**Kick-off: foldable camera quadcopter drone**

We make boards, mouldings and metal parts for other firms' drones. A retail chain now wants a complete aircraft under its own label, for walkers and travellers who film outdoors. We plan 60,000 a year. Use our own lines where that pays. Motors, arms, camera unit and battery must each be testable before final assembly.

**Flight**
- Take-off mass below 900 g, the limit of EU drone class C1, camera and battery included.
- 0.55 h (33 min) in the air per charge, at a mean 88 W.
- 11.4 V nominal, to suit the chain's charger.
- 5.3 N of thrust from each of the four rotors at full throttle.
- It must hold its place indoors, near the floor, without satellites.

**Carrying and handling**
- Folded, with propellers off: within 230 × 120 × 80 mm.
- It folds and opens by hand, and stays open at full motor torque and thrust.
- The user changes battery and propellers without tools, and cannot fit a propeller to a motor that turns the wrong way.
- microSD card and micro-USB plug are reached without tools.

**Camera**
- It looks from level to straight down.
- The picture stays steady while the hull leans 30° forward or sideways, or swings 25° in heading.
- Standing on flat ground with the camera level, the whole camera unit keeps 10 mm of air below it.

**Environment**
- 0 to 40 °C, dry weather, take-off from grass or gravel.
- It must stand switched on at 40 °C for ten minutes, rotors stopped, without shutting down.

**Cost**
- Factory cost of €150 at most, battery included, charger and remote control excluded.

Materials, processes and suppliers are open. Please come back with a layout, the critical sizes and an honest list of what still needs testing.

The designer's answer:

**Thirty-three minutes sets the rotor size**

88 W for 0.55 h is 48.4 Wh. Three lithium polymer cells of 4.5 Ah at 11.4 V hold 51.3 Wh, and weigh 3 × 71 = 213 g before their case and board.

The ideal power to hover is T^1.5/√(2ρA). With four 219 mm rotors (0.150 m²) and 765 g it is 34 W. I assume that rotor, motor and controller together pass on 45 %, so hovering takes 75 W, and the electronics some 12 W more. That just fits. At the full 900 g the same sum gives 108 W, so the class limit isn't the real limit; flight time is. Rotors of 160 mm would fold more easily, but at 765 g they need 46 W ideal and about 115 W in all. I keep the big rotors and budget 765 g: pack 270, fuselage 224, four arms 140, rotors 76, gimbal 55.

**Folding big rotors into 120 mm**

The motors stand on a 372 mm diagonal. Neighbouring rotors on one side are 230 mm apart, which leaves 11 mm between blade tips. The arms are about 126 and 129 mm long and must lie along a 200 mm hull.

At one height, each front beam would have to pass beside a rear hinge: 62 mm of hull, two 20 mm knuckles and two 10.6 mm beams make 123 mm. So I stack them. The front arms fold rearward and the rear arms forward above them, with 0.5 mm between the beams. All four hinge axes stay upright, which keeps the hinges alike. Folded without propellers it measures 203 × 105 × 71 mm. The price is an order: blades tucked in first, then rear arms, then front arms.

The front arms carry landing legs. The rear of the hull stands on feet on its belly.

**A hinge that stays open**

The motor can twist the arm with 0.11 N m at peak. A hinge held by friction alone, with 103 N on a 12 mm washer at 0.1, resists 0.04 N m and folds in flight. A latch would hold, but it needs a second movement and a part that breaks. I use two steel face cams on a 3 mm pivot, pressed together by a coil spring: 42 N/mm × 2.45 mm = 103 N. The steep flank rises 1 mm in 32°, so it gives 103 N × 1.79 mm/rad = 0.18 N m, and about 0.28 with friction. It also pulls the arm open over the last 24°.

The spring also seats the arm flat on its 12 mm shim, up to 103 N × 6 mm = 0.62 N m. Full thrust gives 5.3 N × 129.4 mm = 0.69 N m, but the arm's own inertia takes part of it; I estimate 0.54 N m. That margin is thin, and the lift takes another 0.02 N m of it by unloading the shim. With a weak spring, or without help from inertia, the arm tips, but not far: the cover's lug lies 0.3 mm from it and reaches 11 mm beyond the axis. Rocking on the shim's far edge, the arm meets it after 0.3 mm over 17 mm, or 1°, which is 2.4 mm at the motor. The cams still hold it open there. Whether it rattles in flight has to be tested.

The cams are metal injection moulded in 420 stainless steel, since their helical flanks would be slow to mill in these numbers. Pivot, fixed cam, sliding cam and spring go in as one cartridge.

The arms are PA6-GF30 mouldings, open along the belly side for the wires. At the start of the front beam, 5.3 N × 117 mm on a U of 13.4 × 10.6 mm gives about 6 MPa, so knocks matter more than thrust. An open U twists easily. A strip of the same nylon, glued onto a ledge, closes it; how much stiffness the glue passes on has to be tested.

**Rotors and propellers**

Each rotor needs about 14 W at the shaft in hover. At an estimated 5,100 rpm that is 0.026 N m, and 0.074 at full thrust. A 20 mm outrunner of 1,000 rpm/V gives 0.06 rated and 0.11 peak, so it drives directly, with full thrust for short bursts. I buy stators and magnet rings, and make the aluminium base and cap round two 683 bearings.

A propeller held by screws needs a tool. Three hooks on the hub enter the cap and lock with a 26° twist against a spring, and drive torque keeps them shut. Caps and hubs are handed, so a hook's tail stops it on a cap of the other hand. The blades pivot to fold. At 9,000 rpm each pulls with 3.1 g × 53 mm × (942/s)² = 146 N, so its post is held at both ends, by hub and top plate.

**Camera**

Steadying lean, tilt and heading takes three axes. Geared servos would add play, so three frameless motors with 16 mm stators drive the links directly. Each gives 5 mN m. At full thrust, 27.7 m/s², that holds the gimbal's 55 g if its centre lies within 3.3 mm of the axis. Travel is 30° each way in yaw, 35° in roll, and from 40° above level to 110° below in pitch. The harness runs through hollow shafts, so turning only twists it.

Plate, links and camera housing are die cast in aluminium, with bearing seats reamed afterwards. Four silicone isolators carry the gimbal. I aim for 35 Hz, well under the 85 Hz of the hovering rotors.

**Heat with the rotors stopped**

On the ground there is no propeller wash. A plastic belly with a heat spreader inside would trap the heat, so the belly itself is the heat sink: a finned A380 die casting, touching the speed controller and the video processor's shield through silicone pads. A 30 mm blower draws air in through seven openings in front and blows it along the fins at the tail. Magnesium would save a third of this casting's mass, but the mass budget closes without it and the cost aim decides for aluminium. An ultrasonic ranger and a flow camera look out through the casting for indoor flight.

**Hull, pack and wires**

Body and covers are PC-ABS mouldings with 1.3 mm walls. Eleven thread-forming screws go straight into plastic bosses; only the four hinge pivots get brass inserts. That too serves the cost.

The pack drops into a well in the back, so thrust presses it onto the floor. Two sprung catches hold it. Of the connector's ten blades four carry plus, at 15 A each. That makes 60 A, against 4 × 12 = 48 A for the motors and a 50 A fuse. Card and USB share one 24 × 4 mm opening under a tethered rubber cover. Phase wires pass round each pivot, and a loop in the hull gives way as the front arms fold.

**Assembly and service**

Motors, arms, gimbal and pack are built first, each complete. The gimbal buttons into the body, then arms and hinge cartridges go in from the back and both covers close over them. The boards follow from the belly, then the heat sink. Removing eight screws, four of them in the battery well, lifts the sink and opens the electronics.

**Check against the brief**

- Mass below 900 g: met on the budget, 765 g; to be weighed.
- 33 minutes at 88 W: to be tested. It uses 94 % of the pack, which leaves little for cold or ageing. So that it never runs empty in the air, the firmware begins the landing early enough to touch down with 5 % of the charge that the pack can still give, cold and ageing counted. A fresh, warm pack has 6 % left after the 33 minutes. A cold or aged pack will then come down before the 33 minutes are up: can the chain accept that?
- 11.4 V: met, 3 × 3.8 V in series.
- 5.3 N per rotor: to be tested. It takes 0.074 N m, under the motor's peak but above its rated 0.06, so heat limits how long it lasts.
- Indoor hold: to be tested.
- Folded size: met, 203 × 105 × 71 mm.
- Folding by hand: met on paper. Over the cam's crest the spring's force rises to 134 N and the torque to about 0.36 N m, which is 3 N at the motor.
- Stays open: against motor torque met on paper, 0.28 against 0.11 N m. Against full thrust met on paper too, but only because the lug stops a tipping arm at 1°. The spring alone holds 0.62 N m, against 0.69 and the lift's share without help from inertia. Even against about 0.54 N m with that help, a weak spring would use up the margin. Rattling at full thrust is to be tested; if it occurs, the hinge needs a stronger spring, and the folding force must be worked out again.
- Battery, propellers, card and USB without tools: met, by two finger catches, a 26° twist and a cover with a nail tab. Wrong propeller: blocked by the hooks.
- Camera travel: met, 110° downward from level, 40° for forward lean, 35° sideways, 30° in heading. Steadiness and balance are to be tested.
- Air under the camera unit: met, 13 mm at the roll motor.
- Ten minutes at 40 °C: to be tested.
- Cold, grass and gravel: to be tested; the air openings face the ground.
- Units testable alone: met, since motor, arm, gimbal and pack are each complete before they go into the body.
- €150: not costed. Before release the parts must be priced at 60,000 a year, boards, mouldings and metal parts both on our own lines and from outside; only that shows where our lines pay. Aluminium castings, direct screws and bought motor kits serve the cost aim.

One need is missed: the video processor and its 1 V supply have no part numbers yet, so the main board isn't final. Both have to be chosen, and their places on the board and the processor's heat worked out. The model doesn't have them.

The aircraft has no stop button: firmware stops the rotors, and the pack's switch cuts the supply. A hand would have to reach between turning rotors for that switch, so the remote control gets two stop keys, one for each hand. They stop the rotors only when pressed together, so no stray thumb can trip them in flight. The speed controller stops all four rotors by itself when one is blocked or its commands cease. Release waits until these stops and the timely landing are programmed and tested.

design.py (build123d, millimetres) builds the pieces and their assembly, and ends with product, the parts list, where each made piece names the folder of its shop programs. Its other words: bodies: what moves as one, the first standing still; joins: how the copies of a body hold; joints: a tree, each at 0 in the pose drawn; stops: copies that meet at the end of a range; followers: pushed along until they touch; springs: their two ends; cables: drawn only; order: each copy with the way it comes from, and how far; show: about six seconds of the product at work; limbs: a latch, tab or flap that bends as part of its piece; yearly: how many are made in a year; spec: the ratings, loads, sizes and flows of such a product; drives: what moves each axis; tools: tool points with their payload; balances: it walks, flies, swims or balances. Part 1 of 4:

FILE: design.py
"""Folding camera quadcopter. It lies on its back: +z is the belly, the nose points to -y, +x is its right side."""

import math
from functools import cache

from build123d import *


WALL = 1.3  # the usual one of mouldings and die castings
DRAFT = 1.0
CAST_DRAFT = 2.5
SHUT_OFF = 3.0  # the draft of faces on which a mould's halves meet
ROOT = WALL / 2  # the radius of inside corners between moulded walls
GATE_ROOM = 0.5  # for the vestige of a gate that faces another piece
SQUEEZE = 0.2  # on each side of an elastomer plug
SEAM = 0.05  # between mouldings that meet side by side
PILOT = 1.5  # for 1.9 mm thread-forming screws
CLEAR = 2.2
HEAD_ROOM = 4.1
COUNTERBORE = 4.4  # DIN 974-1, for M2
BOSS = 4.6

# Levels of the fuselage
BROW = 54.6
RIM = 52.0
WELL_FLOOR = 40.0
BAY_FLOOR = WELL_FLOOR + WALL
SKIRT = 36.0
SHELF = 29.5
TAIL_SEAM = 21.1
NOSE_SEAM = 18.5
BACK = 10.0
HUMP = 7.6

# Plan of the fuselage: corners are (x, y, radius), right half only
HALF_WIDTH = 31.0
NOSE_Y = -131.5
CHEEK_Y = -110.0
BAY_Y = -81.0
WELL_Y = (-80.0, 19.5)
TAIL_FRONT = 23.0
TAIL_PLAN = [(HALF_WIDTH, 45.5, 5.5), (26.6, 50, 2), (26.6, 65.8, 8), (0, 67, 120)]
HULL_PLAN = [(HALF_WIDTH, -88.8, 2.5), *TAIL_PLAN]
NECK_PLAN = [(46, NOSE_Y), (46, CHEEK_Y - 0.2), (33.5, CHEEK_Y - 0.2), (27.4, -104.5, 5), (27.4, -89, 6), (30.8, -84, 2), (30.8, WELL_Y[0])]
RECESS_PLAN = [(11.5, -120.2, 2), (14, -122.6, 2), (21.8, -122.6, 4), (21.8, -109, 2), (27.3, -106, 1.5), (27.3, -88, 0.8), (16, -88, 1.2), (12.5, -84, 1.2)]
RIDGE_SIDE = [(-82, 24), (-82, 50.2), (-103.5, 50.2, 7), (-107, 33.5, 6), (-113, 27.5, 4), (-113, 24)]  # (y, z, radius)
RIDGE_X = (25.5, 35.9)
BEVEL = (4.5, 3.8)  # along the edges of the back: wide, high
HUMP_PLAN = [(18.5, 14.5, 7), (18.5, 59.5, 7)]
# Sections of the nose: y, half width, top of the cheek, top of the bridge, back, radius of the flank
NOSE_ROWS = [(-133, 36.9, 25.0, 19.2, 13.0, 4.9), (-127, 39.5, 26.8, 20.4, 11.8, 6.1), (-120, 41.3, 28.3, 21.6, 10.9, 7.0), (-112, 42.1, 29.2, 22.4, 10.4, 7.6), (-104, 42.2, 29.3, 22.8, 10.2, 7.9)]
NOSE_END_ROWS = [(-92, 42.2, 0, 0, 10.05, 8.1), (-78, 42.2, 0, 0, BACK, 8.2)]
CHEEK_FOOT = 19.8  # x where the cheek leaves the bridge
STRIP_THICK = 1.4
NOSE_GATE = (29.0, NOSE_SEAM - 0.49, 5.0, 1.0)  # x, z, width, thickness; behind an end of the strip
CHEEK_SEAM = CHEEK_Y + 0.3  # at the shelf
TUB_FLOOR = 15.3
CHEEK_SCREW = (36.0, -120.2)
CHEEK_SCREW_Z = 20.8
TAIL_SCREW = (19.8, 60.0)
TAIL_SCREW_Z = 32.2
SINK_SCREWS = [(26.3, -76.0), (21.0, 59.8)]
SINK_SCREW_Z = RIM + 1.8
WELL_SCREWS = [(23.8, -27.0), (23.8, 3.0)]
ESC_SCREWS = [(19.0, 13.5), (-19.0, 13.5), (0.0, 52.0)]
PORT = (-47.0, 48.5, 24.0, 4.0)  # y, z, length, height of the card and USB opening
TAIL_LIGHT = (16.0, 46.5)  # width and lower edge
TAIL_LENS_Y = 64.6
TETHER = (14.7, 1.6, 4.6)  # of the port cover: how far behind the port's middle, diameter, travel
CONNECTOR = (13.8, 22.0, 5.6)  # y, length, width
GUIDE_PLAY, GUIDE_X, GUIDE_Y = 0.2, 12.0, 17.0  # ribs that centre the pack before the blades meet
RECEIVER_Y, RECEIVER_LEAD_Y = 39.5, 28.5
COMPASS, COMPASS_AT = (8.0, 8.0, 1.4), (26.0, -116.5, 12.4)  # in the nose, 130 mm from the pack's leads

# Hinges: x, y, and the level of the cover's lug, from which the stack below counts
FRONT_HINGE = (38.5, -72.0, 35.0)
REAR_HINGE = (40.0, 30.2, TAIL_SEAM)
FRONT_LUG_PLAN = [(29, -60.4), (49.2, -67.3, 7), (49.2, -87.5, 5), (35.2, -87.8, 3.5), (34.6, -93, 2), (29, -98)]
REAR_LUG_PLAN = [(28, 18.3), (51.6, 18.3, 10.5), (51.6, 38.7, 9.5), (28, 46.8)]
FRONT_STOP, REAR_STOP = (12.0, 13.5), (10.3, 8.8)  # the land on which an open arm bears, along its beam
STOP_FLARE = 40.0  # of the chamfer beside that land, on which the mould shuts
LUG_BACK, LUG_UNDER, LUG_FACE = -7.0, 14.0, 15.4
LUG_GUSSET = (15.0, 26.8)  # x where it leaves the nose cover's rear wall, and where it meets the lug
LUG_KEY_X, LUG_KEY_Y = (28.65, 34.05), (-90.5, -102.5)
ARM_LOW, ARM_TOP = 0.3, 13.7
CAM_SEAT, SPRING_SEAT, SHIM_SEAT = -5.0, 8.2, 9.1
# The spring's 103 N hold the arm flat on the shim up to 0.62 N m; full thrust less the arm's inertia tips it with 0.54.
SHIM_D, SHIM_HOLE, SHIM_THICK = 12.0, 2.6, 0.6
SPIGOT_D, SPIGOT_END, SPIGOT_PLAY, PIVOT_PLAY = 11.9, -2.7, 0.15, 0.1
CAM_FLATS, CAM_D, CAM_BASE, CAM_LIFT, CAM_PLAY = 8.0, 7.6, 1.8, 1.0, 0.1
# Cams, hexagon, shim and journal are greased (PTFE grease, friction 0.1)
# The steep flank pulls the arm open over its last 24 degrees and holds it with 0.28 N m, 2.5 times the rotor's peak torque; the long one holds it folded.
CAM_STEEP, CAM_CREST, CAM_LONG = 32.0, 31.0, 52.0  # degrees
CAM_SET = 8.0  # of the steep flank that is left when the arm is open; the plays take 2
CAM_RISE = CAM_LIFT * CAM_SET / CAM_STEEP
FIXED_CAM_TURN = CAM_CREST + CAM_STEEP - CAM_SET  # of the flange's lobes against the open arm
SLIDER_BACK = CAM_SEAT + 2 * CAM_BASE + CAM_LIFT + CAM_RISE
FLANGE_D, FLANGE_TAB = 9.0, 3.8  # the fixed cam, and the width of the tab that keys it to the cover
LUG_SCREW, LUG_SCREW_SEAT = (7.0, 7.0), -5.8  # radius, and angle from the open arm toward its folding
HINGE_SPRING = dict(wire=1.3, outer=7.6, active_coils=2.75, free_length=10.8, fitted_length=SPRING_SEAT - SLIDER_BACK)
PIVOT_D, PIVOT_HEAD, PIVOT_THREAD = 3.0, (4.8, 1.0), 2.5
PIVOT_SHANK, PIVOT_LENGTH, PIVOT_KEY = SHIM_SEAT - CAM_SEAT, 20.0, (1.5, 1.2)

# Arms, each with x along its beam and its origin on the hinge axis
FRONT_ANGLE, FRONT_LENGTH, FRONT_OFFSET, FRONT_FOLD = -17.6, 129.4, -2.1, 107.9
REAR_ANGLE, REAR_LENGTH, REAR_FOLD = 42.4, 125.6, 132.4
BEAM_HALF, BEAM_WALL, BEAM_RIM, STRIP_DEEP = 5.3, 1.5, 0.7, 1.1
FRONT_KNUCKLE, REAR_KNUCKLE = 7.7, 10.0
FRONT_PARTING, REAR_PARTING = 37.4, 22.0
FRONT_POD, REAR_POD = (25.0, 38.3), (20.1, 27.6)  # rim at the motor, closed end
POD_R = 12.5
REAR_STEP = (86.5, 91.5)
FRONT_TOP, REAR_TOP = FRONT_HINGE[2] + ARM_TOP, REAR_HINGE[2] + ARM_TOP
# Sections of the beams: x, half width, back, belly, radius of the back's edges
FRONT_ROWS = [(0, BEAM_HALF, 35.3, FRONT_TOP, 1.6), (84, BEAM_HALF, 35.3, FRONT_TOP, 1.6), (87, BEAM_HALF, 36.85, FRONT_TOP, 0.4), (104, BEAM_HALF, 36.85, FRONT_TOP, 0.4), (112, 5.7, 36.85, FRONT_TOP, 0.4), (120.4, 5.7, 36.85, FRONT_TOP, 0.4)]
REAR_ROWS = [(0, BEAM_HALF, 21.4, REAR_TOP, 0.4), (14.5, BEAM_HALF, 21.4, REAR_TOP, 0.4), (18.5, BEAM_HALF, 18.7, REAR_TOP, 1.8), (REAR_STEP[0], BEAM_HALF, 18.7, REAR_TOP, 1.8), (REAR_STEP[1], BEAM_HALF, 18.7, REAR_POD[1], 1.8), (104, 5.6, 18.7, REAR_POD[1], 1.8), (109, 6.2, 18.7, REAR_POD[1], 1.8), (112.1, 7.1, REAR_POD[0], REAR_POD[1], 1.4), (117.1, 8.8, REAR_POD[0], REAR_POD[1], 1.4)]
FRONT_STRIP, REAR_STRIP = (8.0, 119.0), (10.4, 116.2)  # from, to
BEAM_RIBS = (30, 48, 66, 82)
LEG_FOOT, LEG_END = [(-10.3, 5.9, 1.5), (11.4, 4.6, 3.0)], [(-9.8, 3.7, 1.3), (3.0, 3.4, 2.0)]  # x from the motor, half width, radius
LEG_TOP, LEG_TIP = 69.6, 2.7
LENS_WIDE, LENS_LOW, LENS_HIGH, LENS_BACK = 7.0, 2.6, 11.7, 11.2
LAMP = (7.2, 9.3)  # the light board, from the pod's rim and from its axis

# Rotor motors, with z = 0 at the pod's rim and +z toward the propeller
BASE_D, BASE_Z = 22.2, (-3.0, -0.5)
TUBE_D, TUBE_TOP, STATOR_SEAT = 9.0, 8.3, (11.0, 2.0)
ROTOR_BEARING = (3.0, 7.0, 3.0)  # 683
BEARING_SEAT = ROTOR_BEARING[1] - 0.008  # N7
REAR_BOLTS = [(7.2, 0), (7.2, 120), (7.2, 240)]  # radius, angle
FRONT_BOLTS = [(8.3, 80), (8.3, 280)]
MOTOR_SEAT = 1.6  # under the heads of the motor's threadlocked screws
LEAD_SLOT = (5.0, 6.5)  # width, radius of its end
BELL_D, RING_Z, RING_BORE = 24.5, (0.3, 10.4), 23.3
CAP_TOP, CAP_PLATE, CAP_SPIGOT, CAP_ROOM = 13.2, 1.0, 9.2, 21.3
CAP_SPIGOT_D = RING_BORE + 0.06
CAP_BOSS, CAP_NOSE, CAP_WELL = (9.4, 9.0), 4.2, (7.0, 12.0)  # diameter and z
SHAFT_D, SHAFT_Z = 3.0, (-4.8, 19.2)
WASHER = (4.3, 0.3)
CLIP_GROOVE = (2.3, 0.65)  # DIN 6799
# One bayonet opening: radius, angle from the lock notch, corner radius
BAYONET = [(9.4, -12, 0.8), (9.8, 4, 6), (9.8, 36, 6), (9.4, 52, 0.8), (5.3, 58, 0.8), (5.3, 20, 0.8), (7.4, 23, 0.2), (7.4, 9, 0.2), (6.1, 9, 0.8), (6.1, -9, 0.8)]
BAYONET_AT, HOOK_TWIST = 77.0, 26.0  # the first notch from the blades' line, and the turn that locks
# A hook, likewise: a curved post with a foot that lies 1.7 under the cap. The post's tail stops it on a cap of the other hand
HOOK = [(9.0, -10.6, 0.4), (9.25, 7, 5), (9.0, 24.5, 0.4), (5.6, 28, 0.5), (5.8, 12.5, 3), (5.6, -2.5, 0.5), (7.7, -1, 0.2), (7.7, -9.2, 0.3)]
HOOK_WINDOW = [(7.7, -4, 0.2), (7.75, 12, 6), (7.7, 29, 0.3), (5.2, 32, 0.3), (5.4, 12.5, 3), (5.2, -6, 0.3)]
HOOK_BARB, BARB_HIGH, HOOK_THICK = [(6.4, 0.5), (8.1, 0.5), (8.1, 7.6), (6.4, 7.2)], 0.35, 1.2

# Propellers
HUB_Z = (13.8, 15.3, 18.1, 19.6)  # faces of the hub's plate and of the top plate
HUB_R, HUB_END, BLADE_PIVOT = 10.4, 4.7, 10.0
POST_D, POST_SOCKET, EYE_D, EYE_THICK = 4.6, 0.7, 8.4, 2.6  # the top plate holds each post's end, and so takes half of the blade's 146 N
RIVET_Z, RIVET_HEAD = (14.2, HUB_Z[3]), (4.0, 0.5)  # DIN 6791
PROP_SPRING = dict(wire=0.5, outer=5.6, active_coils=3, free_length=6.5, fitted_length=4.5)
BLADE_Z = (HUB_Z[1] + HUB_Z[2]) / 2
# Sections of a blade: x from its pivot, leading edge y and z, trailing edge y and z, thickness
BLADE_ROWS = [(2.6, 3.0, 0, -3.0, 0, 2.4), (6, 3.4, 0, -3.6, 0, 2.4), (10, 4.4, 0.3, -6.2, -0.3, 2.3), (14, 5.6, 1.1, -10.8, -1.9, 2.2), (19, 6.9, 1.9, -13.5, -3.4, 2.1), (25, 8.0, 2.5, -14.3, -3.9, 2.0), (33, 8.8, 2.8, -14.0, -3.7, 1.9), (45, 8.3, 2.8, -12.7, -2.8, 1.7), (60, 7.3, 2.5, -10.7, -1.7, 1.5), (75, 6.3, 2.2, -8.6, -0.8, 1.3), (87, 5.4, 2.0, -7.1, -0.2, 1.2), (93, 4.2, 1.8, -6.3, 0, 1.15), (97, 0.2, 1.2, -5.8, 0.2, 1.1), (99.3, -2.4, 0.9, -5.2, 0.4, 1.05)]
AEROFOIL = {0: 0, 0.1: 0.62, 0.3: 1, 0.55: 0.86, 0.8: 0.42, 1: 0}  # share of the chord: share of the thickness
BLADE_EDGE = 0.9  # thick enough to fill
BLADE_SWING, BLADES_STOWED, HUB_STOWED = (-97.0, 106.3), (-73.0, 98.0), 257.0
PROP_ANGLES = {"front right": 49.5, "front left": 124.0, "rear right": 131.0, "rear left": 52.5}

# Heat sink
SINK_TOP, TROUGH_FLOOR, FIN_TOP, ISLAND_TOP = 56.0, RIM + WALL, 57.8, 58.6
FIN_PITCH, FIN_THICK, FIN_COUNT = 4.8, 1.3, 8
TROUGH_HALF, TROUGH_Y, STEP_Y = 19.6, -75.0, 22.0
BLOWER = (6.8, 30.0, 4.0, 55.4)  # y, side, thickness, its seat
ISLAND_PLAN = [(7.4, -46, 2), (7.4, -6, 0.5)]
SONAR, FLOW = (-35.5, 10.4), (-12.0, 4.0)  # y, opening
SENSOR_RIM, ISLAND_GROOVE = (1.4, 0.4), (2.6, 0.3)  # width and height; width and depth
TROUGH_STEPS, STEP_HIGH = [(9.6, -44.0), (-9.6, -44.0), (-14.4, -22.0)], 1.2  # x and front end of the shallow troughs
FEET = [(24.6, -66.3), (25.7, 36.8)]
FOOT, FOOT_TOP, FOOT_PAD = (6.0, 13.0), 66.0, 1.4
MAIN_Z, ESC_Z, BOARD_THICK = 45.6, 47.8, 1.2
MAIN_TOP = MAIN_Z + BOARD_THICK
SHIELDS = [(-1.4, -54.2, 22.0, 24.0), (11.5, -17.0, 13.0, 22.0)]  # x, y, width, length
PROCESSOR, SHIELD_SHEET = (SHIELDS[0][0], -59.0), 0.2
PAD, PAD_GAP, PAD_CORNER = (8.0, 13.0, 2.5), 2.0, 0.8  # squeezed by a fifth
PADS = [(15.0, 29.5), (-15.0, 29.5), (15.0, 43.0), (-15.0, 43.0), *[(SHIELDS[0][0] + x, SHIELDS[0][1]) for x in (5.5, -5.5)]]

# Gimbal
YAW_Y, PITCH_Y, GIMBAL_Z = -107.8, -114.5, 47.5
YAW_Z, ROLL_Y, PITCH_X = 27.0, -97.4, 5.8  # the seat of each magnet ring
# A gimbal motor, counted back from that seat
RING_D, RING_HIGH, RING_RIM = 19.0, 4.2, 1.5
CUP_D, CUP_BORE, CUP_MOUTH, CUP_FLOOR, CUP_BACK = 22.4, 19.8, 2.0, 6.4, 10.1
POST_TOP, POST_BASE_D, LID_D, LID_THICK, LID_CROWN = 1.3, 9.5, 17.0, 0.9, 1.7
STATOR_BORE, STATOR_BACK, STATOR_PLAY = 8.6, 3.7, 0.04  # the stack is bonded on the post's end, against its shoulder
GIMBAL_BEARING = (4.0, 7.0, 2.5, 8.2, 0.6)  # MF74: bore, outside, width, flange, its thickness
GIMBAL_SEAT, SEAT_LEAD = GIMBAL_BEARING[1] - 0.01, 0.25  # N7
NOSE_HIGH, SHAFT_IN, SHAFT_BORE, SHAFT_HEAD = 0.7, 1.6, 2.4, (5.4, 0.5)
SHAFT_MOUTHS = (0.3, 0.15)  # chamfers of the bore, at the head and at the pressed end
STUB_D, STUB_FIT, STUB_LEAD = 3.5, 0.03, 0.1  # the gimbal shaft's pressed end, and the chamfer of its hole
WAVE_WASHER = (4.1, 5.4, 0.4)  # bore, outside, fitted height; 0.7 high when free, it preloads the pair with 4 N
PLATE_WINDOW = (17.2, -109.7, 4.0, 5.0)  # x, y, width, length
LINK_HOLE = (4.7, 2.0)  # one beside the yaw and the roll shaft: distance, diameter
PLATE_Z = YAW_Z - CUP_FLOOR - WALL
PLATE_PLAN = [(11, -119.3, 2), (13.5, -121.6, 2), (21, -121.6, 3.8), (21, -108, 2), (23.6, -102, 2), (23.6, -83.0, 1.5)]
CAMERA_X, LENS_X, LENS_REACH, LENS_BOSS, LENS_BORE = -12.2, -4.0, 15.0, 14.4, 11.8
SENSOR_BACK = 2.5  # of the sensor board, behind the pitch axis
HOLDER_SIDE, HOLDER_Z = 9.4, (0.2, 1.0, 6.3)  # the lens holder: its ceiling, its shoulder and its end
LENS_THREAD = (8.0, 0.35, 1.5, 7.0)  # M8 x 0.35, from, to; the lens is focused on a chart and then locked with glue
DAMPER = dict(barrel=(7.4, 4.0), neck=(4.0, WALL), head=(6.4, 1.1), bore=2.0)
DAMPER_WALL = 0.55  # soft enough to hang the gimbal at about 35 Hz, under the rotors' 85
YAW_STOP, ROLL_STOP = 35.0, 40.0  # hard stops just outside the controller's range; the lens stops the pitch
FRONT_DAMPER, REAR_DAMPER = (17.2, -117.6), (27.55, -95.0, 43.0)
DRIVER_Z = 16.6

PACK_Y = (WELL_Y[0] + 0.3, TAIL_FRONT - 0.3)
SHELL_RIM = 27.7  # at the front
PACK_PLAY = 0.2  # between the pack and the well's floor while it hangs on its hooks, so that they always snap in
TRAY_HALF, TRAY_RIM, TRAY_TOP, TRAY_WALL = 25.8, 13.3, WELL_FLOOR - PACK_PLAY, 1.0
CELL, CELL_Y = (49.0, 86.0, 7.5), -33.6
SOCKET_EAR = (1.5, 1.5)  # length and thickness of the socket's flanges
CATCH_Y, CATCH_WIDE, LEAF_X, LEDGE = -28.0, 16.0, (27.2, 28.45), (28.6, 37.2)
CATCH_ROOT = (17.5, 21.5)
CATCH_BUTTON = (29.0, 34.5, 32.0)  # from z, to z, out to x
BUTTON, SWITCH_Y = (-57.3, 7.2, 18.0), -52.0
BUTTON_TONGUE = 6.0  # beyond the button's front end
LEVEL_LIGHTS = [-40.0 + 6.1 * k for k in range(4)]
LIGHT_HOLE, LIGHT_PIPE = 1.8, 1.5  # the play takes up the scatter of both mouldings' pitch
TRAY_GATE = 8.0  # its width, at the rear of the rim
PACK_BOARD_Z = TRAY_RIM
BOARD_EARS, EAR_WIDE = (-64.0, -7.0), 6.0  # they lie in notches of the tray's rim
CELL_FOAM = (46.0, 78.0, 3.0)  # soft sheet that parts the cells from the board, squeezed by 27 percent


def mirrored(half):
    """A whole outline from its right half."""
    return [*half, *[(-c[0], *c[1:]) for c in reversed(half) if c[0] != 0]]


def rectangle(x0, x1, y0, y1, radius=0):
    return [(x0, y0, radius), (x1, y0, radius), (x1, y1, radius), (x0, y1, radius)]


def centred(x, y, wide, long, radius=0):
    return rectangle(x - wide / 2, x + wide / 2, y - long / 2, y + long / 2, radius)


def polar(radius, angle, about=(0, 0)):
    return (about[0] + radius * math.cos(math.radians(angle)), about[1] + radius * math.sin(math.radians(angle)))


def spokes(corners, turn=0, hand=1):
    """Corners given by radius and angle."""
    return [(*polar(radius, hand * (angle + turn)), *rest) for radius, angle, *rest in corners]


def hexagon(flats, at=(0, 0), turn=0):
    return [(*polar(flats / math.sqrt(3), turn + 60 * k, at), 0.4) for k in range(6)]


def lean(depth, draft=DRAFT):
    return depth * math.tan(math.radians(draft))


def outline(corners, z=0.0, inset=0.0, plane=Plane.XY):
    """A closed line through rounded corners, at height z over the plane, moved inward by inset."""
    points = [Vector(c[0], c[1], z) for c in corners]
    ways = [(b - a).normalized() for a, b in zip(points, points[1:] + points[:1])]
    hand = math.copysign(1, sum(a.X * b.Y - a.Y * b.X for a, b in zip(points, points[1:] + points[:1])))
    bends = []
    for k, corner in enumerate(corners):
        before, after = ways[k - 1], ways[k]
        turn = math.atan2(before.cross(after).Z, before.dot(after))
        left = Vector(-before.Y - after.Y, before.X + after.X).normalized()
        tip = points[k] + left * (hand * inset / math.cos(turn / 2))
        if len(corner) < 3 or not corner[2]:
            bends.append([tip])
            continue
        radius = max(corner[2] - inset * hand * math.copysign(1, turn), 0.2)
        run, rise = radius * math.tan(abs(turn) / 2), radius / math.cos(turn / 2) - radius
        bends.append([tip - before * run, tip + left * math.copysign(rise, turn), tip + after * run])
    edges = []
    for bend, following in zip(bends, bends[1:] + bends[:1]):
        edges += [Edge.make_three_point_arc(*bend)] if len(bend) > 1 else []
        edges.append(Edge.make_line(bend[-1], following[0]))
    return plane * Wire(edges)


def prism(corners, z0, z1, inset=0.0, plane=Plane.XY):
    return Solid.extrude(Face(outline(corners, z0, inset, plane)), plane.z_dir * (z1 - z0))


def drafted(corners, z0, z1, draft=DRAFT, inset=0.0, true_at=None, edge=0.0, plane=Plane.XY):
    """A prism that narrows from z0 to z1 and has its given size at true_at; edge rounds its narrow end."""
    true_at = z0 if true_at is None else true_at
    wires = [outline(corners, z, inset + lean((z - true_at) * math.copysign(1, z1 - z0), draft), plane) for z in (z0, z1)]
    solid = Solid.make_loft(wires, ruled=True)
    if edge:
        solid = solid.fillet(edge, [e for e in solid.edges() if all(abs(plane.to_local_coords(e @ t).Z - z1) < 1e-4 for t in (0, 0.5, 1))])
    return solid


def shutting(corners, sides, z0, z1, true_at):
    """A drafted pocket, drawn anticlockwise; the sides after the listed corners fall back from its narrow end at the shut-off angle."""
    points, extra = [Vector(c[:2]) for c in corners], lean(z1 - z0, SHUT_OFF) - lean(z1 - z0)
    ways = [(b - a).normalized() for a, b in zip(points, points[1:] + points[:1])]
    for side in sides:
        for corner, neighbour in ((side, ways[side - 1]), ((side + 1) % len(points), ways[(side + 1) % len(points)])):
            points[corner] += neighbour * (extra / neighbour.cross(ways[side]).Z)
    mouth = [(point.X, point.Y, *corner[2:]) for point, corner in zip(points, corners)]
    return Solid.make_loft([outline(plan, z, lean(z - true_at)) for plan, z in ((mouth, z0), (corners, z1))], ruled=True)


def sharp_edges(shape, inside=False):
    """The outer ones, or the inside corners."""
    sides = {}
    for face in shape.faces():
        for edge in face.edges():
            sides.setdefault(edge, []).append((face.normal_at(edge @ 0.5), edge % 0.5))
    turns = {edge: faces[0][0].cross(faces[-1][0]).dot(faces[0][1]) for edge, faces in sides.items()}
    return [edge for edge, turn in turns.items() if (-turn if inside else turn) > 0.3]


def rooted(room, radius=ROOT, opens=Axis.Z):
    """A room with all sharp edges rounded but those of its mouth: they become inside corners of the moulding round it."""
    room = room.solid()
    mouth = room.faces().sort_by(opens)[-1].edges()
    return room.fillet(radius, [edge for edge in sharp_edges(room) if edge not in mouth])


def peg(at, d, z0, z1, draft=DRAFT, true_at=None, edge=0.0, plane=Plane.XY):
    """A round boss or core pin that narrows from z0 to z1."""
    true_at, way = z0 if true_at is None else true_at, math.copysign(1, z1 - z0)
    radii = [d / 2 - lean((z - true_at) * way, draft) for z in (z0, z1)]
    foot = Plane(plane.from_local_coords((*at[:2], z0)), plane.x_dir, plane.z_dir * way)
    solid = Solid.make_cone(*radii, abs(z1 - z0), foot) if draft else Solid.make_cylinder(d / 2, abs(z1 - z0), foot)
    return solid.fillet(edge, solid.faces().sort_by(Axis(foot.origin, foot.z_dir))[-1].edges()) if edge else solid


def rod(at, d, z0, z1, plane=Plane.XY):
    return peg(at, d, z0, z1, 0, plane=plane)


def across(side_view, half=90.0):
    """A side view (y, z), drawn across the whole width."""
    return prism(side_view, -half, half, plane=Plane.YZ)


def turned(profile):
    """The face that a revolve about z needs, from (radius, z) corners."""
    return Face(outline(profile, plane=Plane.XZ))


def both(*shapes):
    return [s for shape in shapes for s in (shape, shape.mirror(Plane.YZ))]


def pairs(*spots):
    return [(side * x, *rest) for x, *rest in spots for side in (1, -1)]


def other_hand(piece):
    with BuildPart() as twin:
        add(piece)
        mirror(about=Plane.XZ, mode=Mode.REPLACE)
    return twin.part


# ---------------------------------------------------------------- fuselage
def arm_face(hinge, angle, offset, x):
    """The point on an open arm's stop face, x along the beam and offset beside it."""
    return polar(offset, angle + 90, polar(x, angle, hinge))


def cheek_seam(z):
    """Where the step in the seam behind the cheeks passes that height."""
    return CHEEK_SEAM - lean(SHELF - z, SHUT_OFF)


def nose_belly(inset=0.0):
    """Both cheeks and the bridge between them."""
    sections = []
    for y, half, top, bridge, _, radius in NOSE_ROWS:
        shoulder = NOSE_SEAM + 0.5 * (top - NOSE_SEAM)
        flank = [(half + lean(NOSE_SEAM - 11, 2), 11), (half - lean(shoulder - NOSE_SEAM, 2), shoulder, 1.1 * radius), (half - 0.95 * radius, top, 1.1 * radius), (CHEEK_FOOT + 0.8 * (top - bridge), top, 4.5), (CHEEK_FOOT, bridge, 2.5)]
        sections.append(outline(mirrored(flank), -y, inset, Plane.XZ))
    return Solid.make_loft(sections)


def ridge(inset=0.0):
    """The guard beside the gimbal."""
    leaning = Plane(origin=(0, 0, 0), x_dir=(0, 1, 0), z_dir=(1, 0, lean(1)))
    return drafted(RIDGE_SIDE, RIDGE_X[0], RIDGE_X[1] - inset, 0, inset, edge=2.4 - inset, plane=leaning)


@cache
def body_recess():
    """The room for the gimbal, with the chamfer of the brow."""
    plan = mirrored(RECESS_PLAN)
    levels = [(TUB_FLOOR, 0), (BROW - 1.6, 0), (BROW + 0.4, 1.3)]
    recess = Solid.make_loft([outline(plan, z, lean(SHELF - z) - flare) for z, flare in levels], ruled=True)
    return recess.fillet(0.5, recess.faces().sort_by(Axis.Z)[0].edges())


@cache
def body_bay():
    """The electronics bay, round its bosses and ribs."""
    with BuildPart() as bay:
        add(drafted(mirrored([(HALF_WIDTH, BAY_Y - 1.6, 3), *TAIL_PLAN]), RIM + 1, BAY_FLOOR, inset=WALL + lean(RIM - TAIL_SEAM), true_at=RIM, edge=ROOT))
        front, rear = SINK_SCREWS
        add(both(drafted(rectangle(front[0] - BOSS / 2, 32, -84, front[1] + BOSS / 2, 2.2), WELL_FLOOR, RIM + 2, true_at=RIM), drafted(rectangle(rear[0] - BOSS / 2, 28, rear[1] - BOSS / 2, 68, 2.2), WELL_FLOOR, RIM + 2, true_at=RIM)), mode=Mode.SUBTRACT)
        add([peg(at, 6.4, WELL_FLOOR, MAIN_Z, true_at=MAIN_Z) for at in pairs(*WELL_SCREWS)], mode=Mode.SUBTRACT)
        add([peg(at, 4.2, WELL_FLOOR, ESC_Z, true_at=ESC_Z) for at in ESC_SCREWS], mode=Mode.SUBTRACT)
        ribs = [centred(0, y, 46, 0.9) for y in (-58, -43, -12)] + [centred(x, -33, 0.9, 82) for x in (-9, 9)]
        add([drafted(rib, WELL_FLOOR, BAY_FLOOR + 0.9, true_at=BAY_FLOOR + 0.9) for rib in ribs], mode=Mode.SUBTRACT)
        add(both(drafted(rectangle(27.6, 29.55, CATCH_Y - CATCH_WIDE / 2 - 0.5, CATCH_Y + CATCH_WIDE / 2 + 0.5), RIM + 1, LEDGE[1], 0.5, true_at=LEDGE[1])))  # over the catch ledges
        add(drafted(centred(0, 66, TAIL_LIGHT[0], 8), RIM + 1, TAIL_LIGHT[1], true_at=TAIL_LIGHT[1]))
    return bay.part


@cache
def body_port():
    """The opening for card and USB, and the hole for the cover's tether."""
    behind, d, _ = TETHER
    return [drafted(centred(*PORT, 1.2), 60, 27, 2, true_at=30, plane=Plane.YZ), peg((PORT[0] + behind, PORT[1]), d + 0.2, 60, 28.5, true_at=29.5, plane=Plane.YZ)]


def guide_rib(face, wall, end):
    """It stands on a wall of the well, its face toward -x, and tapers off toward the pack."""
    side_view = [(face, WELL_FLOOR + 1), (face + lean(WELL_FLOOR - 3 - end, 0.5), end + 4), (min(face + 1.8, wall - 0.1), end), (wall + 0.6, end), (wall + 0.6, WELL_FLOOR + 1)]
    return prism(side_view, -1, 1, plane=Plane.XZ) & drafted(rectangle(face - 1, wall + 2, -0.45, 0.45), WELL_FLOOR + 2, end - 1, 0.5, true_at=end)


def guide_ribs():
    front, rear = TRAY_PLAN[0][1], TRAY_PLAN[2][1]
    ahead = guide_rib(GUIDE_PLAY - front, 82.6, SHELF + 0.1).rotate(Axis.Z, -90)
    behind = guide_rib(rear + GUIDE_PLAY, TAIL_FRONT, TAIL_SEAM + 1).rotate(Axis.Z, 90)
    beside = guide_rib(TRAY_HALF + GUIDE_PLAY, TRAY_HALF + 1, TAIL_SEAM + 1)
    return both(ahead.translate((GUIDE_X, 0, 0)), behind.translate((GUIDE_X, 0, 0)), beside.translate((0, GUIDE_Y, 0)))


@cache
def body_outside():
    """The body as seen from the belly."""
    with BuildPart() as shell:
        add(drafted(mirrored(HULL_PLAN), TAIL_SEAM - 1, BROW, true_at=TAIL_SEAM, edge=1.6))
        add(across([(BAY_Y - 0.2, RIM), (80, RIM), (80, 60), (BAY_Y - 0.5, 60)]), mode=Mode.SUBTRACT)
        cheeks = drafted(mirrored([(46, NOSE_Y), (43.6, CHEEK_Y + 0.6, 4.5), (33, CHEEK_Y + 0.6), (33, -105)]), 12, 35, 2, true_at=NOSE_SEAM)
        add(nose_belly() & cheeks)
        add(both(ridge()))
        add(both(drafted(FRONT_LUG_PLAN, SHELF - 1, FRONT_HINGE[2] + LUG_FACE, true_at=FRONT_HINGE[2] + LUG_FACE, edge=0.8)))
        add(both(drafted(REAR_LUG_PLAN, TAIL_SEAM - 0.5, REAR_HINGE[2] + LUG_FACE, true_at=REAR_HINGE[2] + LUG_FACE, edge=0.8)))
        add(body_recess(), mode=Mode.SUBTRACT)
        add(body_bay(), mode=Mode.SUBTRACT)
        add([peg(at, PILOT, RIM + 1, 44, 0.5, RIM - 3) for at in pairs(*SINK_SCREWS)], mode=Mode.SUBTRACT)
        add([peg(at, PILOT, ESC_Z + 1, BAY_FLOOR + 0.2, 0.5, ESC_Z - 2) for at in ESC_SCREWS], mode=Mode.SUBTRACT)
        add([peg(at, HEAD_ROOM, 34, CHEEK_SCREW_Z, true_at=CHEEK_SCREW_Z) for at in pairs(CHEEK_SCREW)], mode=Mode.SUBTRACT)
        holes = [(at, CLEAR, CHEEK_SCREW_Z, 18) for at in pairs(CHEEK_SCREW)] + [(at, CLEAR, MAIN_Z, 42) for at in pairs(*WELL_SCREWS)]
        holes += [(at, DAMPER["neck"][0] + 0.1, TUB_FLOOR, 13) for at in pairs(FRONT_DAMPER)] + [(at, 2.7, at[2] + LUG_FACE, at[2] + 13) for at in pairs(FRONT_HINGE, REAR_HINGE)]
        add([peg(at, d, top + 0.5, end, true_at=end) for at, d, top, end in holes], mode=Mode.SUBTRACT)
    return shell.part


@cache
def body_inside():
    """All that lies on the back's side of the body: battery well, nose and tail rooms, and the hinge pockets."""
    front_under, rear_under = FRONT_HINGE[2] + LUG_UNDER, REAR_HINGE[2] + LUG_UNDER
    front_stop = [arm_face(FRONT_HINGE, FRONT_ANGLE, FRONT_OFFSET - BEAM_HALF - SEAM, x) for x in FRONT_STOP]
    rear_stop = [arm_face(REAR_HINGE, REAR_ANGLE, BEAM_HALF + SEAM, x) for x in REAR_STOP]
    front_flare, rear_flare = polar(10, FRONT_ANGLE - STOP_FLARE, front_stop[1]), polar(15, REAR_ANGLE + STOP_FLARE, rear_stop[0])
    with BuildPart() as room:
        add(prism(rectangle(-80, 80, -165, -100), -10, NOSE_SEAM))
        tub = drafted(mirrored(RECESS_PLAN), 58, TUB_FLOOR - WALL, inset=-WALL, true_at=SHELF)
        cheeks = nose_belly(WALL) & drafted(rectangle(-45, 45, NOSE_Y + WALL, CHEEK_Y - WALL), 15, 35, 2, true_at=NOSE_SEAM)
        add(rooted(cheeks - tub, opens=-Axis.Z))
        add(both(ridge(WALL) & drafted(rectangle(20, 40, CHEEK_Y + 0.4, -84), 26, 55)))
        add(drafted(rectangle(-HALF_WIDTH + WALL, HALF_WIDTH - WALL, -87, WELL_Y[1], 1.2), 15, WELL_FLOOR, true_at=TAIL_SEAM, edge=ROOT))
        add(both(drafted(rectangle(17, 29.2, -87, -82.6, 0.8), 30, RIM + 0.3, true_at=RIM)))  # under the brow
        add(tub, mode=Mode.SUBTRACT)
        lead_in = prism([(LEDGE[0] + 1, SKIRT - 0.5), (LEDGE[0] - 1, SKIRT + 1.5), (LEDGE[0] - 1, SKIRT - 0.5)], -CATCH_Y - CATCH_WIDE, -CATCH_Y + CATCH_WIDE, plane=Plane.XZ)
        add(both(drafted(rectangle(LEDGE[0], 33, CATCH_Y - CATCH_WIDE / 2 - 0.3, CATCH_Y + CATCH_WIDE / 2 + 0.3), WELL_FLOOR + 1, SKIRT, SHUT_OFF, true_at=LEDGE[1]) - lead_in), mode=Mode.SUBTRACT)  # catch ledges
        seam = [(cheek_seam(-10), -10), (CHEEK_SEAM, SHELF), (-62, SHELF), (-60, SKIRT), (0.5, SKIRT, 1.5), (4, TAIL_SEAM, 2.5), (100, TAIL_SEAM), (100, -10)]
        add(across(seam, 80))
        add(drafted(rectangle(-TRAY_HALF - 1, TRAY_HALF + 1, WELL_Y[1] - 5, TAIL_FRONT, 1.2), 15, WELL_FLOOR, true_at=TAIL_SEAM, edge=ROOT))  # the well's end, between the rear hinges
        add(drafted(mirrored([(HALF_WIDTH, TAIL_FRONT, 2.5), *TAIL_PLAN]), 15, WELL_FLOOR, inset=WALL, true_at=TAIL_SEAM, edge=ROOT))
        add(both(shutting([(30.3, -61.3), (30.3, -86.4, 1), (48.1, -86.4, 3.5), *front_stop, front_flare, (58, -58), (34, -58)], (4, 5, 6, 7), 25, front_under, FRONT_PARTING)))
        add(both(drafted(rectangle(28, 32, -86, -61.3), 25, WELL_FLOOR, true_at=FRONT_PARTING)))
        add(both(drafted(rectangle(25.8, 32, -72.9, -64.8), 25, front_under, SHUT_OFF, true_at=BAY_FLOOR)))  # window for the front arm's wires
        add(both(shutting([(28.6, 19.8), (34.3, 19.8), (34.3, 8), (60, 8), (60, 56), rear_flare, *rear_stop, (28.6, 45.2)], (1, 2, 3, 4, 5), 15, rear_under, REAR_PARTING)))
        for at in pairs(FRONT_HINGE, REAR_HINGE):
            boss_end = at[2] + SHIM_SEAT + SHIM_THICK
            add(peg(at, 6.2, at[2] + LUG_FACE, boss_end, true_at=boss_end), mode=Mode.SUBTRACT)
            add(rod(at, 3.5, boss_end - 1, boss_end + 4.2))  # seat of the M2.5 insert
        add([peg(at, 6.6, 33, CHEEK_SCREW_Z - WALL, true_at=CHEEK_SCREW_Z - WALL) for at in pairs(CHEEK_SCREW)], mode=Mode.SUBTRACT)
        add([peg(at, 4.2, BAY_FLOOR, TAIL_SCREW_Z + WALL, true_at=TAIL_SCREW_Z + WALL) for at in pairs(TAIL_SCREW)], mode=Mode.SUBTRACT)
        add([peg(at, PILOT, TAIL_SCREW_Z, WELL_FLOOR - 0.1, 0.5, TAIL_SCREW_Z + 4) for at in pairs(TAIL_SCREW)])
        add([peg(at, HEAD_ROOM, SKIRT, MAIN_Z - WALL, true_at=MAIN_Z - WALL) for at in pairs(*WELL_SCREWS)])
        y, z = REAR_DAMPER[1:]
        slot = DAMPER["neck"][0] / 2 + 0.05
        mouth, end = (slot + lean(z - level, SHUT_OFF) for level in (28, z + slot))
        neck_way = prism([(y - mouth, 28), (y + mouth, 28), (y + end, z + slot, 1.9), (y - end, z + slot, 1.9)], 25, 30, plane=Plane.YZ)
        add(both(neck_way & drafted(rectangle(26.8, 32, y - 5, y + 5), 27, z + 3, SHUT_OFF, true_at=z)))
        windows = [centred(0, *CONNECTOR, 0.8), *[centred(x, REAR_PHASE_Y[1], 4.4, 11.4, 1) for x in (-26, 26)], centred(0, RECEIVER_LEAD_Y, 6, 3, 1), centred(0, -78, 20, 3, 1)]  # connector, rear wires, receiver lead, gimbal flex and compass lead
        add([drafted(window, SKIRT, BAY_FLOOR + 0.3, 3, -0.15, BAY_FLOOR) for window in windows])
        add(drafted(rectangle(-9.5, 9.5, -85.2, -82), TUB_FLOOR - 3, DRIVER_Z + 2, 3, true_at=DRIVER_Z + 2))  # the flex's way to the gimbal board
        add(guide_ribs(), mode=Mode.SUBTRACT)
    return room.part


def make_body():
    with BuildPart() as body:
        add(body_outside())
        add(body_inside(), mode=Mode.SUBTRACT)
        add(body_port(), mode=Mode.SUBTRACT)
    return body.part


def nose_back(inset=0.0):
    """The nose cover's crown, scalloped for the folded rear motors."""
    sections = [outline(mirrored([(half + lean(34 - NOSE_SEAM, 2), 34), (half - lean(NOSE_SEAM - back, 2), back, radius)]), -y, inset, Plane.XZ) for y, half, _, _, back, radius in NOSE_ROWS + NOSE_END_ROWS]
    with BuildPart() as crown:
        add(Solid.make_loft(sections))
        add(drafted(mirrored(NECK_PLAN), SHELF + 1 + inset, 5, inset=inset, true_at=SHELF - 2), mode=Mode.INTERSECT)
        x, z = HALF_WIDTH - BEVEL[0], BACK
        wedge = [(x - BEVEL[0], z - BEVEL[1]), (x + 2 * BEVEL[0], z - BEVEL[1]), (x + 2 * BEVEL[0], z + 2 * BEVEL[1])]
        add(both(prism(wedge, 70, 103, -inset, Plane.XZ)), mode=Mode.SUBTRACT)
    return crown.part


def flange_tab(at, turn, z0, z1, true_at, inset=0.0):
    """The tab that carries the cover's screw."""
    plan = rectangle(0, LUG_SCREW[0] + FLANGE_TAB / 2, -FLANGE_TAB / 2, FLANGE_TAB / 2, 1.7)
    return drafted(plan, z0, z1, 0.5, inset, true_at).rotate(Axis.Z, turn).translate((*at[:2], 0))


def hinge_seat(hinge, turn):
    """The journal for the arm, the pockets for the flange and the pivot's head, and the screw's hole."""
    level, seat = hinge[2], hinge[2] + CAM_SEAT
    journal = [peg(hinge, SPIGOT_D + SPIGOT_PLAY, level + 1, seat + CAM_BASE, 0.5, level + SPIGOT_END), peg(hinge, SPIGOT_D + 0.9, level + 0.2, level - 0.6, 35, level)]
    pockets = [peg(hinge, FLANGE_D + CAM_PLAY, level, seat, 0.5, seat), flange_tab(hinge, turn, level + 1, seat, seat, -CAM_PLAY / 2), peg(hinge, PIVOT_HEAD[0] + 0.3, level, seat - PIVOT_HEAD[1] - 0.1, true_at=seat)]
    return [*journal, *pockets, peg(polar(LUG_SCREW[0], turn, hinge), 1.8, seat + 0.5, level + LUG_SCREW_SEAT - 0.3, true_at=level + LUG_SCREW_SEAT)]


def lug_screw_recess(hinge, turn):
    seat = hinge[2] + LUG_SCREW_SEAT
    return peg(polar(LUG_SCREW[0], turn, hinge), 3.5, seat - 2, seat, true_at=seat)


FRONT_TAB, REAR_TAB = FRONT_ANGLE + LUG_SCREW[1], REAR_ANGLE - LUG_SCREW[1]


def lug_ribs():
    """They tie each lug to the rear wall, stiffen its shelf, and key it into the body's hollow ridge against the arm's side force."""
    top, rear, (start, end), (inner, outer) = FRONT_HINGE[2] - 0.1, WELL_Y[0] - 0.05, LUG_GUSSET, LUG_KEY_X
    middle, foot = (inner + outer) / 2, SHELF - 1
    with BuildPart() as ribs:
        add(drafted([(start, rear), (end, rear, 1.8), (end, -76, 2), (31, -73), (34, -79), (middle + 0.6, rear - WALL + 0.1, 1), (middle + 0.6, LUG_KEY_Y[-1]), (middle - 0.6, LUG_KEY_Y[-1]), (middle - 0.6, rear - WALL + 0.1, 1), (start, rear - WALL + 0.1)], foot, top, 0.5))
        add(prism([(start - 1, SHELF + 0.3), (end - 2, top + 0.3), (start - 1, top + 0.3)], 70, 90, plane=Plane.XZ), mode=Mode.SUBTRACT)
        add([drafted(rectangle(inner, outer, y - 0.7, y + 0.7), foot, SHELF + 3, true_at=SHELF, edge=0.5) for y in LUG_KEY_Y])
    return both(ribs.part)


@cache
def nose_cover_outside():
    level = FRONT_HINGE[2]
    with BuildPart() as shell:
        add(nose_back())
        shelf = [(26.5, -62.8, 1), (37, -63.1, 8), (49.5, -67.4, 7), (49.5, -87.8, 5), (35.4, -88.1, 3.5), (35.4, CHEEK_Y + 0.2), (26.5, CHEEK_Y + 0.2), (26.5, -81), (23, -81), (23, -80.05), (26.5, -80.05, 2)]
        add(both(drafted(shelf, level + 1, level + LUG_BACK, true_at=SHELF)))
        fillet([edge for edge in sharp_edges(shell.part, inside=True) if abs(edge.center().Z - level - LUG_BACK) < 0.01 and edge.center().Y < BAY_Y], ROOT)  # under the shelves
        add(lug_ribs())
        add(both(lug_screw_recess(FRONT_HINGE, FRONT_TAB)), mode=Mode.SUBTRACT)
    return shell.part


@cache
def nose_cover_inside():
    level = FRONT_HINGE[2]
    with BuildPart() as room:
        add(across([(-165, NOSE_SEAM), (cheek_seam(NOSE_SEAM) + SEAM, NOSE_SEAM), (CHEEK_SEAM + SEAM, SHELF), (-35, SHELF), (-35, 60), (-165, 60)], 80))
        add(rooted(nose_back(WALL)))
        guard = [(29.6, -63), (37, -63.3, 8), (49.3, -67.6, 7), (49.3, -81.6), (46.5, -81), (38, -81, 2), (29.6, -79, 2)]
        add(both(drafted(guard, SHELF - 1, level, true_at=SHELF)), mode=Mode.SUBTRACT)
        add(lug_ribs(), mode=Mode.SUBTRACT)
        add(both(*hinge_seat(FRONT_HINGE, FRONT_TAB)))
        cores = [(47.8, -79.7, 0.8), (47.8, -77, 0.5), (44.2, -77, 1), (41.4, -79.7, 0.5)], [(28.2, -79.4, 0.6), (32.8, -78.6, 0.6), (30.9, -74.8, 0.6), (28.2, -76.7, 0.6)]
        add(both(*[drafted(core, level + 1, SHELF, true_at=level) for core in cores]))  # they core the lug, under the arm
        x, y, z = COMPASS_AT
        add([drafted(centred(x + dx, y, 0.9, COMPASS[1] - 1), BACK + 1.2, z, true_at=z) for dx in (-2.5, 2.5)], mode=Mode.SUBTRACT)  # the compass's seat
        top = CHEEK_SCREW_Z - WALL
        add([peg(at, BOSS, 9, top, true_at=top) for at in pairs(CHEEK_SCREW)], mode=Mode.SUBTRACT)
        add([peg(at, PILOT, top + 1, 13.5, 0.5, top - 2) for at in pairs(CHEEK_SCREW)])
    return room.part


def make_nose_cover():
    with BuildPart() as cover:
        add(nose_cover_outside())
        add(nose_cover_inside(), mode=Mode.SUBTRACT)
    return cover.part


def nose_strip_pocket():
    """Over the nose cover's gate, which the draft of the cover's face sets back a little."""
    x, z, wide, thick = NOSE_GATE
    deep = GATE_ROOM - lean(SHELF - 2 - NOSE_SEAM)
    return drafted(centred(x, z, wide + 2, thick + 2, 0.8), -1, deep, 10, true_at=deep)


def make_nose_strip():
    """Built flat: x across, y toward the belly, z forward."""
    _, half, top, bridge, back, radius = NOSE_ROWS[0]
    face = mirrored([(half + 0.2, back + 0.1, radius + 0.5), (half + 0.2, top - 0.1, radius + 1.1), (CHEEK_FOOT + 0.8 * (top - bridge) + 0.4, top - 0.1, 4), (CHEEK_FOOT + 0.3, bridge - 0.4, 2.8)])
    with BuildPart() as strip:
        add(drafted(face, 0, STRIP_THICK, 3, edge=0.6))
        add(nose_strip_pocket(), mode=Mode.SUBTRACT)
    return strip.part


def back_shell(plan, top, inset=0.0):
    """The bevelled back that the battery and the tail cover share."""
    wide, high = BEVEL
    levels = [(top, lean(TAIL_SEAM - top)), (BACK + high + 0.4 * inset, lean(TAIL_SEAM - BACK - high)), (BACK + inset, wide - 0.6 * inset)]
    shell = Solid.make_loft([outline(plan, z, step + inset) for z, step in levels], ruled=True)
    return shell.fillet(2.2 - inset, [e for e in shell.edges() if e.bounding_box().size.Z < 0.01 and e.center().Z < top - 1])


def hump(inset=0.0):
    """Over the satellite antenna."""
    return drafted(mirrored(HUMP_PLAN), BACK + 1 + inset, HUMP + inset, 32, inset, BACK + inset, 2.0 - inset)


def humped_back(plan, top, inset=0.0):
    with BuildPart() as back:
        add([back_shell(plan, top, inset), hump(inset)])
        flat = back.faces().filter_by(Plane.XY).sort_by(Axis.Z)[1]
        fillet(flat.inner_wires()[0].edges(), ROOT + inset)
    return back.part


@cache
def tail_cover_outside():
    with BuildPart() as shell:
        add(humped_back(mirrored([(HALF_WIDTH, 0, 6), *TAIL_PLAN]), TAIL_SEAM + 1))
        add(across([(TAIL_FRONT, 30), (TAIL_FRONT + lean(25), 5), (-10, 5), (-10, 30)]), mode=Mode.SUBTRACT)
        lug = [(29.8, REAR_LUG_PLAN[0][1], 1.8), *REAR_LUG_PLAN[1:3], (29.8, 46.2, 1.8)]
        add(both(drafted(lug, TAIL_SEAM + 1, TAIL_SEAM + LUG_BACK, 2, true_at=TAIL_SEAM, edge=1.5)))
        add([rod(at, 9, TAIL_SEAM - 2, TAIL_SCREW_Z + 2) for at in pairs(TAIL_SCREW)])
        add([peg(at, HEAD_ROOM - 0.1, 5, TAIL_SCREW_Z, 0.5, TAIL_SCREW_Z) for at in pairs(TAIL_SCREW)], mode=Mode.SUBTRACT)
        add(both(lug_screw_recess(REAR_HINGE, REAR_TAB)), mode=Mode.SUBTRACT)
    return shell.part

@cache
def tail_cover_inside():
    with BuildPart() as room:
        front_wall = across([(TAIL_FRONT + WALL, 30), (TAIL_FRONT + WALL + lean(25), 5), (-10, 5), (-10, 30)])
        add(rooted(humped_back(mirrored([(HALF_WIDTH, 0, 6), *TAIL_PLAN]), TAIL_SEAM + 2, WALL) - front_wall))
        add(prism(rectangle(-80, 80, -15, 100), TAIL_SEAM, 60))
        coring = drafted([(31.2, 20, 1), (49.7, 20, 10), (49.7, 37.6, 8.4), (31.2, 43.8, 1)], TAIL_SEAM + 1, TAIL_SEAM + LUG_BACK + 1.8, 2, true_at=TAIL_SEAM, edge=ROOT)
        add(both(coring - peg(REAR_HINGE, SPIGOT_D + 3, TAIL_SEAM + LUG_BACK, TAIL_SEAM + 2, true_at=TAIL_SEAM) - flange_tab(REAR_HINGE, REAR_TAB, TAIL_SEAM + LUG_BACK, TAIL_SEAM + 2, TAIL_SEAM, -1.8)))  # round the journal
        add(both(*hinge_seat(REAR_HINGE, REAR_TAB)))
        top = TAIL_SCREW_Z + WALL
        add([peg(at, 6.2, 9, top, 0.5, top) for at in pairs(TAIL_SCREW)], mode=Mode.SUBTRACT)
        add([peg(at, CLEAR, top + 1, TAIL_SCREW_Z - 0.5, true_at=TAIL_SCREW_Z) for at in pairs(TAIL_SCREW)])
    return room.part


def make_tail_cover():
    with BuildPart() as cover:
        add(tail_cover_outside())
        add(tail_cover_inside(), mode=Mode.SUBTRACT)
    return cover.part


FIN_X = [(k - (FIN_COUNT - 1) / 2) * FIN_PITCH for k in range(FIN_COUNT)]
SINK_PLAN = mirrored([(HALF_WIDTH, BAY_Y - lean(RIM - TAIL_SEAM), 2.8), *TAIL_PLAN])


def fin(x, side_view):
    with BuildPart() as blade:
        add(drafted(centred(x, 0, FIN_THICK - 0.2, 170), RIM + 0.5, FIN_TOP + 0.5, CAST_DRAFT, true_at=FIN_TOP))
        add(across(side_view), mode=Mode.INTERSECT)
    return blade.part


@cache
def heat_sink_outside():
    y, side, _, seat = BLOWER
    with BuildPart() as sink:
        add(drafted(SINK_PLAN, RIM - 1, SINK_TOP, CAST_DRAFT, lean(RIM - TAIL_SEAM), RIM, 1.9))
        add(drafted(rectangle(-TROUGH_HALF - 1.4, TROUGH_HALF + 1.4, TROUGH_Y, y - side / 2 - 1.6, 0.8), 60, TROUGH_FLOOR, CAST_DRAFT, true_at=SINK_TOP), mode=Mode.SUBTRACT)
        add(drafted(rectangle(-FIN_X[-1] - 0.3, FIN_X[-1] + 0.3, y - side / 2 - 1.8, STEP_Y + 2, 0.8), SINK_TOP - 1, seat + WALL, CAST_DRAFT))  # over the blower
        add(drafted(mirrored([(TROUGH_HALF + 1.4, STEP_Y, 0.8), (TROUGH_HALF + 1.4, 54, 1), (FIN_X[-1], 56, 1), (FIN_X[-1], 75)]), 60, TROUGH_FLOOR, CAST_DRAFT, true_at=SINK_TOP), mode=Mode.SUBTRACT)
        long_fin = [(TROUGH_Y - 0.6, RIM + 0.6), (TROUGH_Y - 0.4, SINK_TOP - 0.1), (-62, FIN_TOP, 20), (STEP_Y + 2, FIN_TOP, 20), (63.2, FIN_TOP - 0.8, 2), (65.2, TROUGH_FLOOR - 0.1), (65.2, RIM + 0.6)]
        side_fin = [(-59, SINK_TOP - 0.5), (-57.5, FIN_TOP - 0.6), (STEP_Y - 1.2, FIN_TOP - 0.6), (STEP_Y, SINK_TOP - 0.5)]
        add([fin(x, long_fin) for x in FIN_X])
        add(both(*[fin(FIN_X[-1] + k * FIN_PITCH + 0.2, side_fin) for k in (1, 2)]))
        add(drafted(centred(0, STEP_Y - 0.8, 57, 1.1), SINK_TOP - 0.6, FIN_TOP - 0.5, CAST_DRAFT, true_at=FIN_TOP - 0.5))
        add(drafted(mirrored(ISLAND_PLAN), RIM + 0.5, ISLAND_TOP, CAST_DRAFT, -0.6, ISLAND_TOP))
        add([drafted(rectangle(x - FIN_PITCH / 2, x + FIN_PITCH / 2, front, y - side / 2 - 1), RIM + 0.7, TROUGH_FLOOR + STEP_HIGH, CAST_DRAFT) for x, front in TROUGH_STEPS])
        add([drafted(rectangle(x - ISLAND_GROOVE[0] / 2, x + ISLAND_GROOVE[0] / 2, SONAR[0] + 9.5 - abs(x) / 4, FLOW[0] - 4.5 + abs(x), 0.6), 60, ISLAND_TOP - ISLAND_GROOVE[1], 8, true_at=ISLAND_TOP) for x in (-FIN_PITCH, 0, FIN_PITCH)], mode=Mode.SUBTRACT)
        add(peg((0, SONAR[0]), SONAR[1] + 2 * SENSOR_RIM[0], ISLAND_TOP - 0.2, ISLAND_TOP + SENSOR_RIM[1], 15, ISLAND_TOP + SENSOR_RIM[1]))
        add([drafted(centred(*at, *FOOT, 1.6), SINK_TOP - 1.2, FOOT_TOP, CAST_DRAFT, true_at=SINK_TOP) for at in pairs(*FEET)])
        add([peg(at, HEAD_ROOM - 0.1, 60, SINK_SCREW_Z, CAST_DRAFT, SINK_SCREW_Z) for at in pairs(*SINK_SCREWS)], mode=Mode.SUBTRACT)
        add([peg((0, at), d, 60, ISLAND_TOP - 2, CAST_DRAFT, ISLAND_TOP - WALL) for at, d in (SONAR, FLOW)], mode=Mode.SUBTRACT)
        add([prism(rectangle(20, 29.5, -60, 20), 44, RIM - 0.5), prism(rectangle(-29.5, -20, -60, 20), 44, RIM - 0.5)])
    return sink.part


@cache
def heat_sink_inside():
    y, side, _, seat = BLOWER
    with BuildPart() as room:
        add(prism(rectangle(-60, 60, -110, 95), 25, RIM))
        add(both(drafted(rectangle(TROUGH_HALF + 2.7, 27.7, -71.5, 43, 1), RIM - 1, SINK_TOP - WALL, CAST_DRAFT, true_at=RIM)))
        add(drafted(rectangle(-side / 2 - 0.3, side / 2 + 0.3, y - side / 2 - 0.3, STEP_Y + 0.6, 0.8), RIM - 1, seat, CAST_DRAFT, true_at=seat))
        add(drafted(mirrored(ISLAND_PLAN), RIM - 1, ISLAND_TOP - WALL, CAST_DRAFT, WALL - 0.2, ISLAND_TOP - WALL) & prism(rectangle(-9, 9, -50, 0), 50, 60))
        add([drafted(centred(*at, *FOOT, 1.9), RIM - 1, FOOT_TOP + 0.3, CAST_DRAFT, WALL, SINK_TOP) for at in pairs(*FEET)])
        add([drafted(centred(k * FIN_PITCH, TROUGH_Y + 1.8, 2.9, 2.8, 0.5), RIM - 1, TROUGH_FLOOR + 0.3, CAST_DRAFT, true_at=RIM) for k in range(-3, 4)])  # air inlets
        add([peg(at, 4.6, SINK_TOP, MAIN_Z + BOARD_THICK, 1.5, MAIN_Z + BOARD_THICK) for at in pairs(*WELL_SCREWS)], mode=Mode.SUBTRACT)
        add(both(drafted(rectangle(27.75, 28.95, -18, 18, 0.4), RIM + 0.5, RIM - 1.2, CAST_DRAFT, true_at=RIM)), mode=Mode.SUBTRACT)  # lips that enter the bay
    return room.part


@cache
def heat_sink_casting():
    with BuildPart() as sink:
        add(heat_sink_outside())
        add(heat_sink_inside(), mode=Mode.SUBTRACT)
    return sink.part


POST_HOLE, POST_THREAD = 5.4, 4.4  # depths in the posts


def make_heat_sink():
    with BuildPart() as sink:
        add(heat_sink_casting())
        add([rod(at, CLEAR, RIM - 1, SINK_TOP) for at in pairs(*SINK_SCREWS)], mode=Mode.SUBTRACT)
        add([rod(at, 2, MAIN_Z, MAIN_Z + BOARD_THICK + POST_HOLE) for at in pairs(*WELL_SCREWS)], mode=Mode.SUBTRACT)
    return sink.part


def make_foot_pad():
    shrunk = lean(FOOT_TOP - SINK_TOP, CAST_DRAFT)
    with BuildPart() as pad:
        add(drafted(centred(0, 0, *FOOT, 1.6), 0, FOOT_PAD, 5, shrunk, edge=0.7))
        add(drafted(centred(0, 0, *FOOT, 1.9), 0, -2.5, DRAFT, WALL + shrunk - SQUEEZE))
    return pad.part


def make_tail_lens():
    """Built flat: x across, y toward the belly, z rearward from the wall's inner face."""
    wide, low = TAIL_LIGHT
    with BuildPart() as lens:
        add(drafted(rectangle(-wide / 2 + SEAM, wide / 2 - SEAM, low + SEAM, RIM - SEAM, 0.3), 0, 1.7, edge=0))
        add(drafted(rectangle(-wide / 2 - 1.5, wide / 2 + 1.5, low - 1.2, RIM - SEAM, 0.5), 0, -1.1))
    return lens.part


PORT_PLUG, PORT_TAB = 1.0, (-8.5, 5.0)  # depth of the cover's rim in the port; place and length of its nail tab


def port_cover_pockets():
    """The room for the card's end, and the gap for a nail under the tab."""
    _, _, long, high = PORT
    return [drafted(centred(0, 0, long, high, 1.2), -PORT_PLUG - 1, 0, 2, 0.7, 0), prism(centred(PORT_TAB[0], high / 2 + 2.3, PORT_TAB[1] + 1, 3), -1, 0.6)]
